# Air shroud for a 2U rack server

## Need
Our two-processor server needs an air shroud behind its fan row, so that air passes through the heat sinks and memory, not round them. It must also steady the free edge of a long expansion card above it. Technicians remove it to reach the memory.

## Targets
- 60,000 a year; at most 500 g
- 240 W of heat, inlet air 10 to 35 °C, air rise at most 15 K
- Some cool air for power supplies and card
- At least 2 mm over the memory; a 10 N push on the roof must not touch it
- Card up to 1 kg, 6 g shock, half borne by its riser; it may lie 1.5 mm high or low
- Card secured and freed by hand, with at most 15 N of finger force
- Shroud lifts straight out without tools, lid off
- UL 94 V-0

## Fits (mm: x from left, y rearward from fans, z up from board)
- Room: x −2 to 370, y −2 to 394; lid at z 77.5
- Taken: x below 48 behind y 140; x below 205 behind y 205 (power supplies)
- Heat sinks, 48 high: x 212–292, y 100–195; x 257–337, y 228–325
- Twelve memory modules, 34.5 high: x 145–205, y 60–194; x 234–252 and 343–363, y 212–346
- Bare board: x below 75, x above 363, x 205–233 behind y 197. Elsewhere parts reach 8
- Horizontal wall pins, 4 diameter, tops z 36: left y 39; right y 39 (on a 6 wide boss reaching x 367) and y 368
- Upright pin, 2.5 diameter: (54.5, 166)
- PCIe card, flat, 1.57 thick, 168 to 312 long: underside z 60.5, x 219–330, rear end y 372

## Maker
A server-hardware firm with moulding, sheet-metal, machining and assembly shops, and suppliers of castings, extrusions, fasteners, springs, foam and electronics.

**Design reasoning**

## What the air and the card ask for
240 W at a rise of 15 K needs 240 / (1.2 × 1,005 × 15) = 0.0133 m³/s, or 13.3 l/s. The air leaves at up to 50 °C.

A 1 kg card at 6 g pulls with 59 N. The riser bears half, so the free edge needs 30 N of support, up or down. A short card may have only one support there, so each support must take the full 30 N.

## A roof that follows what it cools
One flat roof at heat-sink height is the simple layout. Its underside would be at 50.8 mm, which leaves 16.3 mm open over the 34.5 mm memory. That is a third of the lane's height, and air would take that way round the modules. I step the roof instead. The deck's underside is at 50.8 mm over the sinks, and the wing and shelves come down to 36.8 mm over the memory, 2.3 mm clear. A ramp brings the stream down from a 77 mm lip at the fans.

Supplies and card also want cool air. Two windows of 50 × 23 mm and one of 25 × 17 mm in the ramp let some out over the roof. An edge fence, a diagonal rib and an L-shaped baffle lead it on.

## Keeping the lanes apart
The sinks are staggered, so one straight duct cannot serve both. Five dividers hang from the roof. One lies under the diagonal rib and parts the power supplies' air from the front memory's. Two flank the front sink, and two flank the rear one. A bay to the right of the front sink carries fresh air to the rear. At the roof the gaps beside the sinks are 1.8 to 3 mm.

The dividers end 10 mm over the board, because parts there stand 8 mm high. Some air will cross beneath them, and I accept that. Where the board is bare, skirts go right down. An inner skirt closes the rear left memory lane and also bears the middle of the roof.

## Dropping over the memory without hitting it
Screws would need a tool, so the shroud stands on its skirts and drops over the chassis pins. Each notch is 11 mm wide at its mouth, 4.7 mm at its top and 36 mm high. The pins enter when the shroud is still 36 mm up, just before the inner skirt comes down among the 34.5 mm modules. The right skirt is dented round the front pin's boss. The lid, 0.5 mm over lip and baffle, stops any further lift.

## Catching an edge that comes from above
The card is lowered flat, so a fixed sideways groove cannot receive it. A screwed clamp needs a tool. I choose a jaw that stands beside the edge and swings out over it through 90°, one at each of two places.

The mechanism is 33 mm tall, and the deck leaves only 24.5 mm under the lid. Its seats are therefore sunk to 43 mm, and its top is at 76 mm. A seat that low cannot lie over the 48 mm rear sink, so the rear pivot stands 15 mm from the card's edge and the front one 4 mm. Jaws of 21 mm reach both: the front one grips 17 mm of card and the rear one 6 mm.

The groove is 2.0 mm for a 1.57 mm card. Its mouth flares to 5.6 mm, which gathers a card about 2 mm high or low. With 30 N at the jaw's tip, the lower jaw's root sees 30 × 17.3 = 519 N·mm on a section modulus of 13.4 mm³, or 39 MPa. PC-ABS yields at about 50 MPa at room temperature and at less in 50 °C air, and the groove's square inner corner raises the stress, so no margin is shown.

## One finger to let go
A torsion spring throws the jaw out. A moulded plastic spring would relax while stowed for years. The spring gives 22 N·mm stowed and 12 N·mm open.

A bolt under a press pad blocks a sector on the latch at both ends of its swing. It overlaps the sector by 1.4 mm. Pressing the pad by 7° lowers it by 1.8 mm, and then a post on the seat stops the pad. The pad hangs on an upright leaf 1.9 mm thick and 11.8 mm tall. If the leaf took the whole bend, its strain would be 0.95 × 0.122 / 11.8 = 1.0%.

## One big moulding and four kinds of small part
Folded sheet metal or a thermoformed sheet would need its ribs and dividers added as separate pieces. At 60,000 a year I injection mould the shroud in PC-ABS V0, which suits 50 °C air and the flame rating. The wall is 2.2 mm. A straight pull asks for 1° of draft on skirts and steps and 0.6° on ribs. The windows shut off between core and cavity, without slides.

The holders are separate mouldings, because the latch's room opens sideways and would need a slide in the middle of the shroud's roof. Each has one slide in its own small mould, and snaps into its seat with three legs. A leg bends 0.7 mm over 14.9 mm: 1.5 × 2.2 × 0.7 / 14.9² = 1.0% strain. A spigot and a tongue take the shear.

The latch is moulded too, with two end slides for its bore and sleeve. The pin is cold headed from 23MnB4 steel and hardened. The spring is coiled from 0.6 mm stainless 301 wire. Pin and spring are made to drawing; nothing comes from a catalogue.

## Order of assembly
1. Push the spring onto the latch's sleeve, with its upper leg on the lug.
2. Wind the spring's lower leg round by 210°, hold the pad down and slide the latch in from the left, until the leg bears on the holder's wall.
3. Press the pin in from above until its head is flush.
4. Press each holder into its seat until three barbs click.
5. Try each latch on a dummy card.

## Check against the brief
- **Volume:** met with one cavity; at about a minute a shot, 60,000 shots take 1,000 hours.
- **Mass:** met by estimate, 440 g against 500 g; to be weighed.
- **Room:** met, 370 × 394 × 77 mm at the widest, in 372 × 396 × 77.5 mm.
- **15 K rise:** to be tested with the fans. The open ends total about 12,000 mm², so the mean speed is only 1.1 m/s, but leakage under the dividers is unknown.
- **Air for supplies and card:** to be tested.
- **Memory clearance:** 2.3 mm as drawn against 2 mm. Moulding tolerance, warp and sag must still be added up; if they take more than 0.3 mm, the roof must rise.
- **10 N push on the roof:** to be tested.
- **6 g shock:** to be tested. The groove's inner corner needs a radius, and the jaw's root must be worked out with it at 50 °C before release. The rear jaw grips only 6 mm.
- **Card 1.5 mm high or low:** within the jaws' reach, to be tested for both. The jaws gather 2.0 mm at the front and 1.9 mm at the rear, where the rounded corner meets the card first. A low card's underside lies at 60.5 − 1.5 = 59.0 mm. A guide on the deck and a stop on the front holder that reached the nominal 60.5 mm would push it up by 1.5 mm, and a roof at 59.7 mm under its rear right corner by 0.7 mm. Guide and stop therefore end at 58.5 mm, 0.5 mm below a low card, and the roof under that corner at 58.3 mm; a card at its nominal height rests on riser and jaws alone. The groove shifts either card by 1.3 mm, so both must still be tried in both jaws, with at most 15 N of finger force. The stop is only 3 mm tall, so it must also be tried against a finger that pushes the latch home. The spring gives about 1 N at the tip or less, so a card that resists needs a finger to push the latch home.
- **Finger force of 15 N:** to be tested. I expect about 11 N. The leaf alone, clamped at its foot, would ask for up to 22 N at full travel, so the result depends on how much the neck and the wall below give. The whole tab must be worked out before release; above 15 N, the leaf must go to 1.6 mm, which even clamped would ask for 13 N.
- **Lift-out without tools:** met, once any card above it is out. The shroud has no latch of its own and is loose once the lid is off.
- **UL 94 V-0:** open until a grade is chosen that is listed V-0 at the thinnest wall. The ribs are 1.1 mm thick at their tips, the jaws' edges less.

The open latch also keeps about 3° of play, and a card passes the stowed front jaw with only 0.5 mm to spare, and the holder's wall behind it with 0.4 mm. The shroud's 3 mm hole lets it shift 0.25 mm on the 2.5 mm upright pin, so a long card must still be lowered past both with the shroud pushed to the left. That leaves under 0.2 mm for the tolerances of card and mouldings: they must be summed, and the front holder moved right to suit.

design.py (build123d, millimetres) builds the pieces and their assembly, and ends with product, the parts list, where each made piece names the folder of its shop programs. Its other words: bodies: what moves as one, the first standing still; joins: how the copies of a body hold; joints: a tree, each at 0 in the pose drawn; after: joints that move first; holds_by: the pair that keeps a setting, or hand, or load; flexible: thin and springy; stops: copies that meet at the end of a range; springs: their two ends; order: each copy with the way it comes from, and how far; show: about six seconds of the product at work; part_of: the larger machine; limbs: a latch, tab or flap that bends as part of its piece; carries: the load of its use; yearly: how many are made in a year; spec: the ratings, loads, sizes and flows of such a product; tools: tool points with their payload; tolerances: datums, sizes and fits that matter, by piece.

FILE: design.py
"""Memory and processor air shroud of a 2U rack server, with two spring-loaded card latches."""
from math import cos, radians, tan

from build123d import *


# Shroud: z = 0 is the motherboard, y = 0 the fan side; plan sizes hold at the height of the deck
WALL, DRAFT, RIB_DRAFT, EDGE_R, ROOT_R = 2.2, 1, 0.6, 2, 1
WIDTH, LENGTH = 368, 392
LIP_Z, FENCE_Z, DECK_Z, SEAT_Z = 77, 61, 53, 43
TOWER_Z = GUIDE_Z = 58.5  # tower, guide and the holders' stops end below a card that lies 1.5 low
CARD_Z, CARD_T = 60.5, 1.57  # underside of a PCIe card: room for its 2.67 of solder over the deck and 14.47 of parts under the lid
DIMM_Z = 39  # roof over DIMMs of 133.35 x 31.25, which stand 34.5 high
LIP_Y, RAMP_Y, WING_Y, REAR_Y = 20, 93, 198, 346
WING_X, DECK_X, SHELF_X, REAR_DECK_X, TOWER_X, RIGHT_X = 60, 208, 228, 253, 328, 341
WING_BENDS, SHELF_RAMP, TOWER_RAMP = (55, 146), (216, 294), (349, 373)  # from y, to y
RIGHT_DROP, SEAT_DROP = (183, 197), (242, 246)
SHOULDER = [(SHELF_X, 212), (222, 207), (DECK_X, 202)]
CABLE_NOTCH = [(146, 0), (151, 4), (170, 4), (175, 0)]
CHANNEL_X, CHANNEL_Y = 365.5, (34, 44)  # dent in the right skirt, round a chassis pin
POCKET = [(315, 42.5), (357, 42.5), (357, 77), (329, 77), (329, 72.5), (315, 72.5)]
TROUGHS = [(75, 82, 63), (152, 169, 65.5), (236, 243, 63)]  # left, right, floor
WINDOWS = [((47, 36), 50, 23, 5), ((119, 36), 50, 23, 5), ((286, 31.5), 25, 17, 1.5)]  # centre, width, depth, radius
LUG_AT, LUG_W, LUG_HOLE = (54.5, 166), 9, 3
TOWER_HOLE_AT, TOWER_HOLE = (340, 387), 4.5
RIB, FENCE = 1.1, 1.9  # ribs at their tips; fence along x, at the height of the deck
RIDGE = [(81.5, 50), (141, 186), (141, WING_Y - WALL)]
BAFFLE = [(188, LIP_Y - WALL), (188, 145), (DECK_X + 1, 145)]
GUIDE_AT, GUIDE, GUIDE_WALL = (218.5, 80), (9, 24), 1.3  # under the card's left edge
RAMP_RIBS, RAMP_RIB_L = (234.5, 244), 9
DIMPLES = [(61, 15, LIP_Z), (344, 9, LIP_Z), (126, 132, DIMM_Z), (258.5, 251, DECK_Z)]
DIMPLE_D, DIMPLE_H, GATE_D = 5.5, 0.4, 3
SINK_X, SINK_Y = 296, 226  # right wall of the front heat sink's lane, and the rear sink's face, where it ends
INNER_SKIRT_X, INNER_SKIRT = 231.5, 1.4  # closes the rear left memory lane from under its shelf, and bears the middle of the roof
DIVIDER_Z = 10  # the walls between the lanes pass over chokes and capacitors
NOTCHES, NOTCH_W, NOTCH_H = [(0, 39), (CHANNEL_X, 39), (WIDTH, 368)], 11, 36  # meet their chassis pins above the DIMMs, and rest on them
PIVOTS = [(334, 68.5), (345, 225)]
PAST, PLAY = 20, 0.1  # how far cuts run out; clearance a side

# Holder: the origin is on its seat, under the latch's pivot; plan sizes hold under its top
HOLDER_H, SILL_H, FRONT_H = 33, 19, 16
LEFT, RIGHT, FRONT, BLOCK_Y, BACK = 4.2, 21, -24.2, -6.5, 7
FLANGE_X, FLANGE_Y = -3.5, 4.3
BOSS_H, BOSS_D, EAR_Z, EAR_H = 5, 7, 28, 2.6  # the pin's lower and upper bearing
STOP_X, STOP_Y = -7.5, 5  # wing that stops the open latch, under the card's right edge
BUTTRESS_Y = 3.8  # over the snap leg the wall that carries the wing thickens toward the block, and takes the latch's blow
PAD_X, PAD_Y, NECK_W, TOUCH_D, LEAF = (5.3, 17.3), (-21.2, -8), 6, 7, 1.9
BOLT_X, BOLT_Y, BOLT_Z, HANGER_Y = (2.9, 5.1), (-19.5, -10), (24.2, 27), -14  # hangs under the pad and locks the latch
PRESS = 7  # degrees that the release tab gives
POST = [(6.3, -20), (6.3, -14.4), (14, -14.4)]  # rib on the seat that ends the tab's travel
LEG_X, LEG_W, LEG_FREE, LEG_TIP, LEG_BARB = (-0.5, 13.5), 5.6, 12.5, -5.2, 0.8  # snap legs
SLIT, CATCH_L, BARB_PLAY = 1.6, 3.3, 0.2  # the barbs' square faces pass the seat's underside by BARB_PLAY
SPIGOT_D, SPIGOT_L, TONGUE_X = 5, 6, (4.6, 8.2)  # spigot and tongue locate the holder and take its shear

# Latch, pin and spring, in the holder's coordinates
LATCH_W, LATCH_L, LATCH_Z, SWING = 7, 16, 13, 90
JAW_L, JAW_TIP_Z, RAIL, WEB_X = 21, 14.8, 2.5, -1.3  # the jaws of both latches reach one card edge, 4 from the front pivot
GROOVE, FLARE, FLARE_X = 2, 20, 1.5  # takes a PCIe card, 1.57 thick; degrees and start of the flare that gathers it
SECTOR_R, SECTOR_Y = 14, 2.4  # the bolt rises before the sector when it is stowed, and behind it when it is open
LUG_X, LUG_Y, LUG_Z = (-STOP_Y, -3.4), (-7.5, -4.5), (11.2, 15)  # takes the spring's leg and meets the stop
RECESS_AT, RECESS = (0, -10), (4.5, 9)
HEAD_D, HEAD_H = 3.8, 1
PIN_D, PIN_L, KNURL_D, KNURL_L, PRESS_FIT = 2.5, 32.5, 2.7, 7, 0.08  # size and fit hold over the knurl's crests, which are drawn plain
SLEEVE_D = 5  # the coil's pilot
WIRE, COIL_R, COIL_PITCH, COIL_Z, PRELOAD = 0.6, 3.1, 0.65, 5.7, 120
COIL_START, COIL_TURN, SPRING_LEGS = 8, 10 * 360 + 172, (7.2, 7.4)  # degrees, degrees, lengths

PAD_Z, REST_Z = HOLDER_H - WALL, CARD_Z - SEAT_Z
GROOVE_Z = REST_Z + CARD_T / 2
SECTOR_Z = (EAR_Z - 2 * PLAY - WALL, EAR_Z - 2 * PLAY)
KNURL_Z = SECTOR_Z[1] - KNURL_L - (HOLDER_H - PIN_L)  # from the pin's tip
PAD_AT = (sum(PAD_X) / 2, sum(PAD_Y) / 2)
LEAF_X = RIGHT - WALL + LEAF / 2
POST_H = SILL_H + (BOLT_Z[0] - SILL_H) / cos(radians(PRESS)) - (LEAF_X - POST[0][0] + RIB / 2) * tan(radians(PRESS))
LEAN = PAD_Z * tan(radians(RIB_DRAFT))
LEGS = [(LEG_X[1], FRONT - LEAN, -1), *((x, BACK + LEAN, 1) for x in LEG_X)]  # x, outer face at the seat, the way the barb points
TONGUE = (*TONGUE_X, FRONT - LEAN + PLAY, FRONT - LEAN + WALL - PLAY)  # its hole in the seat
BARB_Z = -WALL - BARB_PLAY


def rect(x0, x1, y0, y1):
    return [(x0, y0), (x1, y0), (x1, y1), (x0, y1)]


def ramp(z):
    """The point (y, z) at which the inlet ramp has fallen to the height z."""
    return LIP_Y + (RAMP_Y - LIP_Y) * (LIP_Z - z) / (LIP_Z - DIMM_Z), z


def drafted(plan, start, end, angle=RIB_DRAFT, true_at=PAD_Z, grow=0, plane=Plane.XY):
    """A prism on the polygon plan that narrows from start to end by angle, and has its drawn size at true_at."""
    with BuildPart() as prism:
        with BuildSketch(plane.offset(start)):
            Polygon(*plan)
            if grow:
                offset(amount=grow, kind=Kind.INTERSECTION)
        extrude(amount=end - start, dir=plane.z_dir)
        draft(faces().filter_by(plane, reverse=True), plane.offset(true_at), angle)
    return prism.part


def rib(path, thickness, tip, root):
    """A round-ended rib along path, thickening from the height of its tip to that of its root."""
    with BuildPart() as blade:
        with BuildSketch(Plane.XY.offset(tip)):
            with BuildLine():
                Polyline(*path)
                offset(amount=thickness / 2)
            make_face()
        extrude(amount=root - tip, dir=(0, 0, 1))
        draft(faces().filter_by(Plane.XY, reverse=True), Plane.XY.offset(tip), RIB_DRAFT if tip > root else -RIB_DRAFT)
    return blade.part


def above(plan, roof, grow):
    """The room inside plan that lies over the roof line (y, z), made larger all round by grow."""
    front, rear, top = -PAST, LENGTH + PAST, LIP_Z + PAST
    with BuildPart() as room:
        with BuildSketch(Plane.YZ):
            Polygon((front, roof[0][1]), *roof, (rear, roof[-1][1]), (rear, top), (front, top))
            if grow:
                offset(amount=grow, kind=Kind.INTERSECTION)
        extrude(amount=WIDTH + PAST, both=True)
        add(drafted(plan, 0, top, -DRAFT, DECK_Z, grow), mode=Mode.INTERSECT)
    return room.part


def along_roof(edge):
    """The edges of steps and troughs that run with the air and are blended."""
    # The fence, the pocket and the deck's right step keep sharp edges
    way, at = edge % 0, edge.center()
    if edge.geom_type != GeomType.LINE or abs(way.Y) < 0.6 or at.Z < DIMM_Z - 2 * WALL:
        return False
    return at.X > CHANNEL_X - WALL - 1 or abs(way.X) < 0.05 and WING_X + 2 * WALL < at.X < POCKET[0][0] - 2 * WALL and abs(at.X - SHELF_X) > WALL


def duct(inset=0):
    """The shroud as a solid block; with inset, the air space under its wall."""
    (x, y), r = LUG_AT, LUG_W / 2
    lug = [(WING_X, y + r + 1.5), (x - r, y + r - 1), (x - r, y - r + 1), (WING_X, y - r - 1.5)]
    flank = [(WING_X, WING_BENDS[1]), (0, WING_BENDS[0])]
    channel = [(WIDTH, CHANNEL_Y[0] - 3), *((CHANNEL_X, v) for v in CHANNEL_Y), (WIDTH, CHANNEL_Y[1] + 3)]
    outline = [(0, 0), *CABLE_NOTCH, (WIDTH, 0), *channel, (WIDTH, LENGTH), (TOWER_X, LENGTH), (TOWER_X, REAR_Y),
               (SHELF_X, REAR_Y), *SHOULDER, (DECK_X, WING_Y), (WING_X, WING_Y), *lug, *flank]
    mouths = [(0, WIDTH, -PAST, LIP_Y), (WING_X, DECK_X + 1, WING_Y - PAST, WING_Y + 2 * WALL),
              (SHELF_X - 3 * WALL, WIDTH, SHOULDER[0][1] - WALL, LENGTH + PAST)]
    lip, tower, far = ramp(LIP_Z), (TOWER_RAMP[1], TOWER_Z), LENGTH + PAST
    wing = [(FENCE, -PAST), (DECK_X, -PAST), (DECK_X, far), *((u + FENCE, v) for u, v in [(WING_X, far), *flank])]
    right_shelf = [lip, *zip(RIGHT_DROP, (DECK_Z, SEAT_Z)), *zip(SEAT_DROP, (SEAT_Z, DIMM_Z)), (TOWER_RAMP[0], DIMM_Z), tower]
    roofs = [
        (rect(-PAST, DECK_X, -PAST, far), [lip, ramp(FENCE_Z)]),  # fence
        (wing, [lip, ramp(DIMM_Z)]),
        (rect(0, WING_X, y - LUG_W, far), [(0, DIMM_Z)]),  # lug
        (rect(DECK_X - PAST, RIGHT_X, -PAST, far), [lip, ramp(DECK_Z), (TOWER_RAMP[0], DECK_Z), tower]),  # deck
        (rect(DECK_X, REAR_DECK_X, WING_Y, far), [*zip(SHELF_RAMP, (DECK_Z, DIMM_Z))]),  # left shelf
        (rect(RIGHT_X, WIDTH + PAST, -PAST, far), right_shelf),
        (POCKET, [(0, SEAT_Z)]),
        *((rect(left, right, -PAST, RAMP_Y), [(0, floor)]) for left, right, floor in TROUGHS),
    ]
    with BuildPart() as block:
        add(drafted(outline, 0, LIP_Z - inset, DRAFT, DECK_Z, -inset))
        if inset:
            for mouth in mouths:
                add(drafted(rect(*mouth), 0, LIP_Z - inset, DRAFT, DECK_Z, -inset))
        for plan, roof in roofs:
            add(above(plan, roof, inset), mode=Mode.SUBTRACT)
        fillet([e for e in edges().filter_by(along_roof) if not e.is_interior], ROOT_R if inset else EDGE_R)
        if not inset:
            fillet([e for e in edges().filter_by(along_roof) if e.is_interior], ROOT_R)
    return block.part


def make_shroud():
    # Lanes, from the left: supplies, front memory, front sink, fresh air for the rear sink; behind them memory, rear sink, memory.
    # Three dividers carry on the deck's side walls, and the shoulder's wall joins the first of these to the inner skirt
    dividers = [RIDGE, [(DECK_X + 1, RAMP_Y + WALL), (DECK_X + 1, WING_Y - 1)], [(SINK_X, RAMP_Y + WALL), (SINK_X, SINK_Y)],
                *([(x, SHELF_RAMP[0] + WALL), (x, REAR_Y - WALL)] for x in (REAR_DECK_X + 1, RIGHT_X - 1))]
    with BuildPart() as air:
        add(duct(WALL))
        for path in dividers:
            add(rib(path, RIB, DIVIDER_Z, FENCE_Z), mode=Mode.SUBTRACT)
        x, y = SHOULDER[0]
        add(rib([(x - 0.5, y - 2), (INNER_SKIRT_X, y + 1.5), (INNER_SKIRT_X, REAR_Y - WALL)], INNER_SKIRT, 0, FENCE_Z), mode=Mode.SUBTRACT)
    with BuildPart() as shroud:
        add(duct())
        add(rib(RIDGE, RIB, FENCE_Z, DIMM_Z - 1))
        add(rib(BAFFLE, RIB, LIP_Z, DIMM_Z - 1))
        for x in RAMP_RIBS:
            add(rib([(x, SHELF_RAMP[0] - WALL), (x, SHELF_RAMP[0] + RAMP_RIB_L)], RIB, DECK_Z, SEAT_Z))
        with Locations(*((x, y, SEAT_Z) for x, y in PIVOTS)):
            add(rib(POST, RIB, POST_H, -1))
        with BuildSketch(Plane.XY.offset(DECK_Z)), Locations(GUIDE_AT):
            Rectangle(*GUIDE)
        extrude(amount=GUIDE_Z - DECK_Z, taper=DRAFT)
        with BuildSketch(Plane.XY.offset(GUIDE_Z)), Locations(GUIDE_AT):
            Rectangle(*(side - 2 * GUIDE_WALL for side in GUIDE))
        extrude(amount=DECK_Z - GUIDE_Z, taper=DRAFT, mode=Mode.SUBTRACT)
        add(air.part, mode=Mode.SUBTRACT)
        for x, y in NOTCHES:
            with BuildSketch(Plane.YZ.offset(x)), Locations((y, 0)):
                Trapezoid(NOTCH_W, NOTCH_H, 85, align=(Align.CENTER, Align.MIN))
            extrude(amount=2 * WALL, both=True, mode=Mode.SUBTRACT)
        with BuildSketch(Plane.XY.offset(DIMM_Z - WALL)):
            for centre, width, depth, radius in WINDOWS:
                with Locations(centre):
                    RectangleRounded(width, depth, radius)
            for centre, hole in (TOWER_HOLE_AT, TOWER_HOLE), (LUG_AT, LUG_HOLE):
                with Locations(centre):
                    Circle(hole / 2)
            with Locations(*PIVOTS):  # holes for the holders' spigots, tongues and legs
                Circle((SPIGOT_D + PLAY) / 2)
                Polygon(*rect(*TONGUE))
                with Locations(*((x, face + way * (PLAY - CATCH_L / 2)) for x, face, way in LEGS)):
                    Rectangle(LEG_W, CATCH_L)
        extrude(amount=LIP_Z, mode=Mode.SUBTRACT)
        with BuildSketch(*(Plane(at) for at in DIMPLES)):
            Circle(DIMPLE_D / 2)
            Circle(GATE_D / 2, mode=Mode.SUBTRACT)
        extrude(amount=-DIMPLE_H, mode=Mode.SUBTRACT)
    return shroud.part


def holder_hollows():
    """What is open from below: the block, the bay under the pad, the rooms round the boss and under the stop, and the slits that free the legs."""
    slits = [rect(u, u + SLIT, face - WALL - 0.5, face + WALL + 0.5) for x, face, _ in LEGS for u in (x - LEG_W / 2 - SLIT, x + LEG_W / 2)]
    return [drafted(rect(LEFT + WALL, RIGHT - WALL, BLOCK_Y + WALL, BACK - WALL), LEG_TIP, PAD_Z),
            drafted(rect(-LATCH_W, RIGHT - WALL, FRONT + WALL, BLOCK_Y), LEG_TIP, PAD_Z),
            drafted(rect(-LATCH_W, LEFT + PLAY, BLOCK_Y - 1, STOP_Y + PLAY), LEG_TIP, BOSS_H + 1, true_at=BOSS_H),
            drafted(rect(STOP_X - WALL, FLANGE_X - 1, FLANGE_Y - 1, BACK + 1), LEG_TIP, LEG_FREE, true_at=LEG_FREE),
            *(drafted(slit, LEG_TIP, LEG_FREE, true_at=LEG_FREE) for slit in slits)]


def buttress():
    """The wedge on the inside of the rear wall, from the snap leg's root up into the ear."""
    with BuildPart() as wedge:
        with BuildSketch(Plane.XY.offset(LEG_FREE)):
            Polygon((FLANGE_X, STOP_Y + 1), (FLANGE_X, STOP_Y + PLAY), (LEFT, BUTTRESS_Y), (LEFT + 1, BUTTRESS_Y), (LEFT + 1, STOP_Y + 1))
        extrude(amount=EAR_Z + 1 - LEG_FREE)
        add(drafted(rect(0, BACK, LEG_FREE, HOLDER_H), FLANGE_X, LEFT + 1, -RIB_DRAFT, LEFT + 1, plane=Plane.YZ), mode=Mode.INTERSECT)
    return wedge.part


def latch_room():
    """What is open from the left: the gap between the pin's bearings, and the slot in the block that takes the sector."""
    side = dict(angle=RIB_DRAFT, true_at=0, plane=Plane.YZ)
    return [drafted(rect(BLOCK_Y - 0.4, STOP_Y, BOSS_H, EAR_Z), STOP_X - PAST, LEFT, **side) - buttress(),
            drafted(rect(BLOCK_Y - 0.4, SECTOR_Y + 0.3, SECTOR_Z[0] - 0.5, EAR_Z), LEFT - 1, SECTOR_R + 0.6, **side)]


def bolt_blank():
    """The bolt and its L-shaped hanger, up to the pad."""
    (left, right), (front, tip), hanger = BOLT_X, BOLT_Y, PAD_X[0] + WALL
    plan = [(left, front), (hanger, front), (hanger, HANGER_Y - WALL), (PAD_AT[0], HANGER_Y - WALL), (PAD_AT[0], HANGER_Y),
            (right, HANGER_Y), (right, tip), (left, tip)]
    return drafted(plan, BOLT_Z[0], PAD_Z, -RIB_DRAFT, BOLT_Z[1])


def bolt_relief():
    """The room over the bolt."""
    return drafted(rect(0, PAD_X[0], FRONT, BLOCK_Y), BOLT_Z[1], PAD_Z, -DRAFT)


def make_holder():
    neck, leaf = (PAD_AT[1] - NECK_W / 2, PAD_AT[1] + NECK_W / 2), (RIGHT - 2 * WALL, LEAF_X + LEAF / 2)
    block = [(LEFT, BLOCK_Y), (RIGHT, BLOCK_Y), (RIGHT, BACK), (FLANGE_X, BACK), (FLANGE_X, FLANGE_Y), (LEFT, FLANGE_Y)]
    with BuildPart() as bolt:
        add(bolt_blank())
        add(bolt_relief(), mode=Mode.SUBTRACT)
    with BuildPart() as holder:
        add(drafted(block, 0, HOLDER_H))
        add(drafted(rect(STOP_X, 0, FLANGE_Y, BACK), LEG_FREE, GUIDE_Z - SEAT_Z))
        add(drafted(rect(LEFT, RIGHT, FRONT, BACK), 0, FRONT_H))
        add(drafted(rect(leaf[0], RIGHT, FRONT + WALL + 0.2, BACK), 0, SILL_H))
        add(drafted(rect(*leaf, FRONT + WALL + 0.2, PAD_Y[1]), 0, PAD_Z))  # leaf of the release tab
        add(drafted(rect(*leaf, *neck), 0, HOLDER_H))
        for x, face, way in LEGS:
            inner, tip = face - way * (WALL + 0.3), face + way * LEG_BARB
            with BuildSketch(Plane.YZ.offset(x)):
                Polygon(*[(inner, 0), (face, 0), (face + way * 0.03, BARB_Z), (tip, BARB_Z), (tip, BARB_Z - 0.5),
                          (face, LEG_TIP), (inner, LEG_TIP)][::-way])
            extrude(amount=(LEG_W + SLIT) / 2, both=True)
        add(holder_hollows(), mode=Mode.SUBTRACT)
        with BuildSketch(Plane.XY.offset(EAR_Z - 1)):
            Circle(LATCH_W / 2 - 0.2)
            Polygon(*rect(0, LEFT + 1, 0.2 - LATCH_W / 2, STOP_Y))
            Polygon(*rect(0.2 - LATCH_W / 2, 0, 0, STOP_Y))
        extrude(amount=EAR_H + 1)
        with BuildSketch(Plane.XY.offset(BOSS_H + 1)):
            Circle(BOSS_D / 2)
            Rectangle(LEFT + 1, WALL, align=(Align.MIN, Align.CENTER))
        extrude(amount=-BOSS_H - 1, taper=RIB_DRAFT)
        add(buttress())
        add(latch_room(), mode=Mode.SUBTRACT)
        with BuildSketch():
            Polygon(*rect(*TONGUE))
            offset(amount=-PLAY, kind=Kind.INTERSECTION)
            Circle(SPIGOT_D / 2)
        extrude(amount=-SPIGOT_L, taper=RIB_DRAFT)
        with BuildSketch(Plane.XY.offset(BOSS_H + PLAY)):
            Circle(PIN_D / 2 + PLAY)
        extrude(amount=-BOSS_H - SPIGOT_L - 1, taper=-RIB_DRAFT, mode=Mode.SUBTRACT)
        with Locations((0, 0, EAR_Z + EAR_H)):
            Hole(KNURL_D / 2 + PLAY, EAR_H + 1)
        with BuildSketch(Plane.XY.offset(PAD_Z)), Locations(PAD_AT):
            RectangleRounded(PAD_X[1] - PAD_X[0], PAD_Y[1] - PAD_Y[0], 0.8)
        extrude(amount=WALL)
        add(drafted(rect(PAD_AT[0], leaf[1], *neck), PAD_Z, HOLDER_H))
        with Locations((*PAD_AT, HOLDER_H)):
            Cone(TOUCH_D / 2 - 0.5, TOUCH_D / 2, 0.3, align=(Align.CENTER, Align.CENTER, Align.MAX), mode=Mode.SUBTRACT)
        add(bolt.part)
    return holder.part


def latch_openings():
    """The latch's openings from the card's side (groove, notch for the bolt), and from the holder's side (pocket, gap for the ear, nose, chin)."""
    half, tip, low, high = LATCH_W / 2, -JAW_L - 1, GROOVE_Z - GROOVE / 2, GROOVE_Z + GROOVE / 2
    out, root, jaw_top = half + 1, -half - 2 * PLAY, high + RAIL
    with BuildPart() as groove:
        add(drafted(rect(tip, 0, low, high), -out, out, RIB_DRAFT, half, plane=Plane.YZ))
        add(drafted(rect(tip, 0, low, high), -out, FLARE_X, FLARE, FLARE_X, plane=Plane.YZ))
        with BuildSketch():
            Polygon((-out, tip), (out, tip), (out, root), (-1.5, -half), (-out, -0.5))  # the root's corner clears the card as it swings
        extrude(amount=HOLDER_H, mode=Mode.INTERSECT)
    notch = rect(-SECTOR_R - 0.2, BOLT_Y[1] + 0.5, SECTOR_Z[0] - 0.5, SECTOR_Z[1] + 0.5)
    nose = [(tip, jaw_top), (-JAW_L + 1.5, jaw_top), (-LATCH_L + 1.5, PAD_Z), (tip, PAD_Z)]
    chin = [(tip, LATCH_Z - 1), (root, LATCH_Z - 1), (tip, JAW_TIP_Z)]
    holder_side = [(rect(tip, root, jaw_top, PAD_Z), WEB_X), (rect(root, out, SECTOR_Z[1], PAD_Z), -out), (nose, -out), (chin, -out)]
    return ([groove.part, drafted(notch, -out, BOLT_X[1], RIB_DRAFT, 0, plane=Plane.YZ)],
            [drafted(plan, start, out, -RIB_DRAFT, -out, plane=Plane.YZ) for plan, start in holder_side])

def make_latch():
    card_side, holder_side = latch_openings()
    with BuildPart() as sector:
        add(drafted(rect(-SECTOR_R, SECTOR_Y, *SECTOR_Z), WEB_X, SECTOR_R + 1, RIB_DRAFT, -LATCH_W / 2 - 1, plane=Plane.YZ))
        Cylinder(SECTOR_R, 2 * HOLDER_H, mode=Mode.INTERSECT)
    with BuildPart() as latch:
        for length, bottom, top in (JAW_L, LATCH_Z, PAD_Z), (LATCH_L, PAD_Z, HOLDER_H):
            with BuildSketch(Plane.XY.offset(bottom)):
                Rectangle(LATCH_W, length, align=(Align.CENTER, Align.MAX))
                fillet(vertices().group_by(Axis.Y)[0], 1.5)
                Circle(LATCH_W / 2)
            extrude(amount=top - bottom)
        add(holder_side, mode=Mode.SUBTRACT)
        add(sector.part)
        add(card_side, mode=Mode.SUBTRACT)
        with BuildSketch(Plane.XY.offset(LUG_Z[0])):
            Polygon(*rect(*LUG_X, *LUG_Y))
        extrude(amount=LUG_Z[1] - LUG_Z[0])
        with BuildSketch(Plane.XY.offset(LATCH_Z)):
            Circle(SLEEVE_D / 2)
        extrude(amount=BOSS_H + PLAY - LATCH_Z, taper=RIB_DRAFT)
        with Locations((0, 0, HOLDER_H)):
            CounterBoreHole(KNURL_D / 2 + PLAY / 2, HEAD_D / 2 + 2 * PLAY, HEAD_H, HOLDER_H - EAR_Z)
            Hole((KNURL_D - PRESS_FIT) / 2)
        with BuildSketch(Plane.XY.offset(HOLDER_H)), Locations(RECESS_AT):
            RectangleRounded(*RECESS, 0.5)
        extrude(amount=-0.5, mode=Mode.SUBTRACT)
    return latch.part


def pin_profile():
    """(radius, z) from the tip round to the top of the head. A cone leads the knurl into the latch's barrel."""
    r, crest, head, under = PIN_D / 2, KNURL_D / 2, HEAD_D / 2, PIN_L - HEAD_H
    return [(0, 0), (r - 0.25, 0), (r, 0.6), (r, KNURL_Z - 0.4), (crest, KNURL_Z), (crest, under),
            (head, under), (head, PIN_L - 0.25), (head - 0.25, PIN_L), (0, PIN_L)]


def make_pin():
    with BuildPart() as pin:
        with BuildSketch(Plane.XZ):
            Polygon(*pin_profile())
        revolve(axis=Axis.Z)
    return pin.part


def spring_path():
    """The wire's centre line: the leg on the holder, the coil, the leg on the latch."""
    with BuildLine() as path:
        coil = Helix(COIL_PITCH, COIL_PITCH * COIL_TURN / 360, COIL_R, center=(0, 0, COIL_Z))
        PolarLine(coil @ 0, SPRING_LEGS[0], -90)
        PolarLine(coil @ 1, SPRING_LEGS[1], COIL_TURN + 90)
    return path.wire().rotate(Axis.Z, COIL_START)


def make_spring():
    path = spring_path()
    with BuildPart() as spring:
        with BuildSketch(Plane(path @ 0, z_dir=path % 0)):
            Circle(WIRE / 2)
        sweep(path=path)
    return spring.part


if __name__ == "__main__":
    seats = [Location((x, y, SEAT_Z)) for x, y in PIVOTS]
    holder, latch, pin, spring = make_holder(), make_latch(), make_pin(), make_spring()
    assembly = Compound(children=[
        Location() * make_shroud(),  # Shroud-1
        *[seat * holder for seat in seats],  # Holder
        *[seat * latch for seat in seats],  # Latch
        *[seat * Pos(Z=HOLDER_H - PIN_L) * pin for seat in seats],  # Pin
        *[seat * spring for seat in seats],  # Spring
    ])

SEATS = {n: Vector(x, y, SEAT_Z) for n, (x, y) in enumerate(PIVOTS, 1)}
SPRING_TIPS = sorted((spring_path() @ 0, spring_path() @ 1), key=lambda tip: tip.Z)
PLASTIC = {"material": "PC-ABS V0", "finish": "#30373c plastic"}
product = {
    "name": "Server memory and CPU air shroud",
    "yearly": 60000,
    "part_of": "2U rack server",
    "pieces": {
        "Shroud": {"folder": "shroud", **PLASTIC},
        "Holder": {"folder": "holder", **PLASTIC},
        "Latch": {"folder": "latch", **PLASTIC},
        "Pin": {"folder": "pin", "material": "bolt steel 23MnB4", "finish": "blackened steel"},
        "Spring": {"folder": "spring", "material": "stainless spring steel 301", "finish": "stainless steel", "flexible": True},
    },
    "bodies": {"shroud": ["Shroud-1"], **{f"latch {n}": [f"Latch-{n}", f"Pin-{n}"] for n in SEATS}},
    "joins": [join for n in SEATS for join in ([f"Holder-{n}", "Shroud-1", "snap"], [f"Pin-{n}", f"Latch-{n}", "press"])],
    # The knurl grips the latch's bore at both ends of their bands
    "tolerances": {"Pin": {"features": [{"at": [KNURL_D / 2, 0, KNURL_Z + KNURL_L / 2], "size": [-0.01, 0.05]}]},
                   "Latch": {"features": [{"at": [(KNURL_D - PRESS_FIT) / 2, 0, SECTOR_Z[1] - KNURL_L / 2], "size": [-0.04, 0.04]}]}},
    "limbs": [{"name": f"tab {n}", "of": f"Holder-{n}", "box": [[0, FRONT + WALL, SILL_H], [RIGHT + 1, PAD_Y[1] + 0.5, HOLDER_H + 1]],
               "at": seat + (LEAF_X, PAD_AT[1], SILL_H), "axis": [0, -1, 0], "range": [0, PRESS]} for n, seat in SEATS.items()],
    # The bolt locks the latch both stowed and open; with the tab pressed, the spring swings it out
    "joints": [{"name": f"swing {n}", "type": "hinge", "on": "shroud", "moves": f"latch {n}", "at": seat + (0, 0, GROOVE_Z), "axis": [0, 0, -1],
                "range": [0, SWING], "after": {f"tab {n}": PRESS}, "holds_by": [f"Holder-{n}", f"Latch-{n}"]} for n, seat in SEATS.items()],
    "stops": [stop for n in SEATS for stop in ({"joint": f"swing {n}", "at": SWING, "between": [f"Latch-{n}", f"Holder-{n}"]},
                                               {"joint": f"tab {n}", "at": PRESS, "between": [f"tab {n}", "Shroud-1"]})],
    "springs": [{"copy": f"Spring-{n}", "from": ["shroud", seat + SPRING_TIPS[0]], "to": [f"latch {n}", seat + SPRING_TIPS[1]]} for n, seat in SEATS.items()],
    # The spring is wound up as the latch goes in, with the tab held down
    "order": [{"put": ["Shroud-1"]}, *(step for n in SEATS for step in (
        {"group": f"sprung latch {n}", "steps": [{"put": [f"Latch-{n}"]}, {"put": [f"Spring-{n}"], "from": [0, 0, -1], "travel": 15}]},
        {"group": f"card holder {n}", "steps": [{"put": [f"Holder-{n}"]}, {"put": [f"@sprung latch {n}"], "from": [-1, 0, 0], "travel": 20},
                                                {"put": [f"Pin-{n}"], "from": [0, 0, 1], "travel": 35}]},
        {"put": [f"@card holder {n}"], "from": [0, 0, 1], "travel": 45}))],
    "show": [*(step for n in SEATS for step in (
        {"move": {f"tab {n}": PRESS}, "seconds": 0.6}, {"move": {f"swing {n}": SWING}, "seconds": 0.7}, {"move": {f"tab {n}": 0}, "seconds": 0.4})),
        {"move": {f"tab {n}": PRESS for n in SEATS}, "seconds": 0.5}, {"move": {f"swing {n}": 0 for n in SEATS}, "seconds": 1.5},
        {"move": {f"tab {n}": 0 for n in SEATS}, "seconds": 0.4}],
    "carries": [{"on": [f"Latch-{n}"], "newtons": 30} for n in SEATS],
    "spec": {"size": [LENGTH + 2, WIDTH + 2, LIP_Z], "grams": 440,
             "loads": [{"joint": f"tab {n}", "newtons": 50} for n in SEATS],
             "swap": {"pull": [0, 0, 1], "grip": "Shroud-1", "tools": False},  # no release of its own: the server's lid keeps it down
             "air": {"in": [0, -1, 0], "watts": 240, "rise": 15}},  # the server's two processors and twelve DIMMs
}
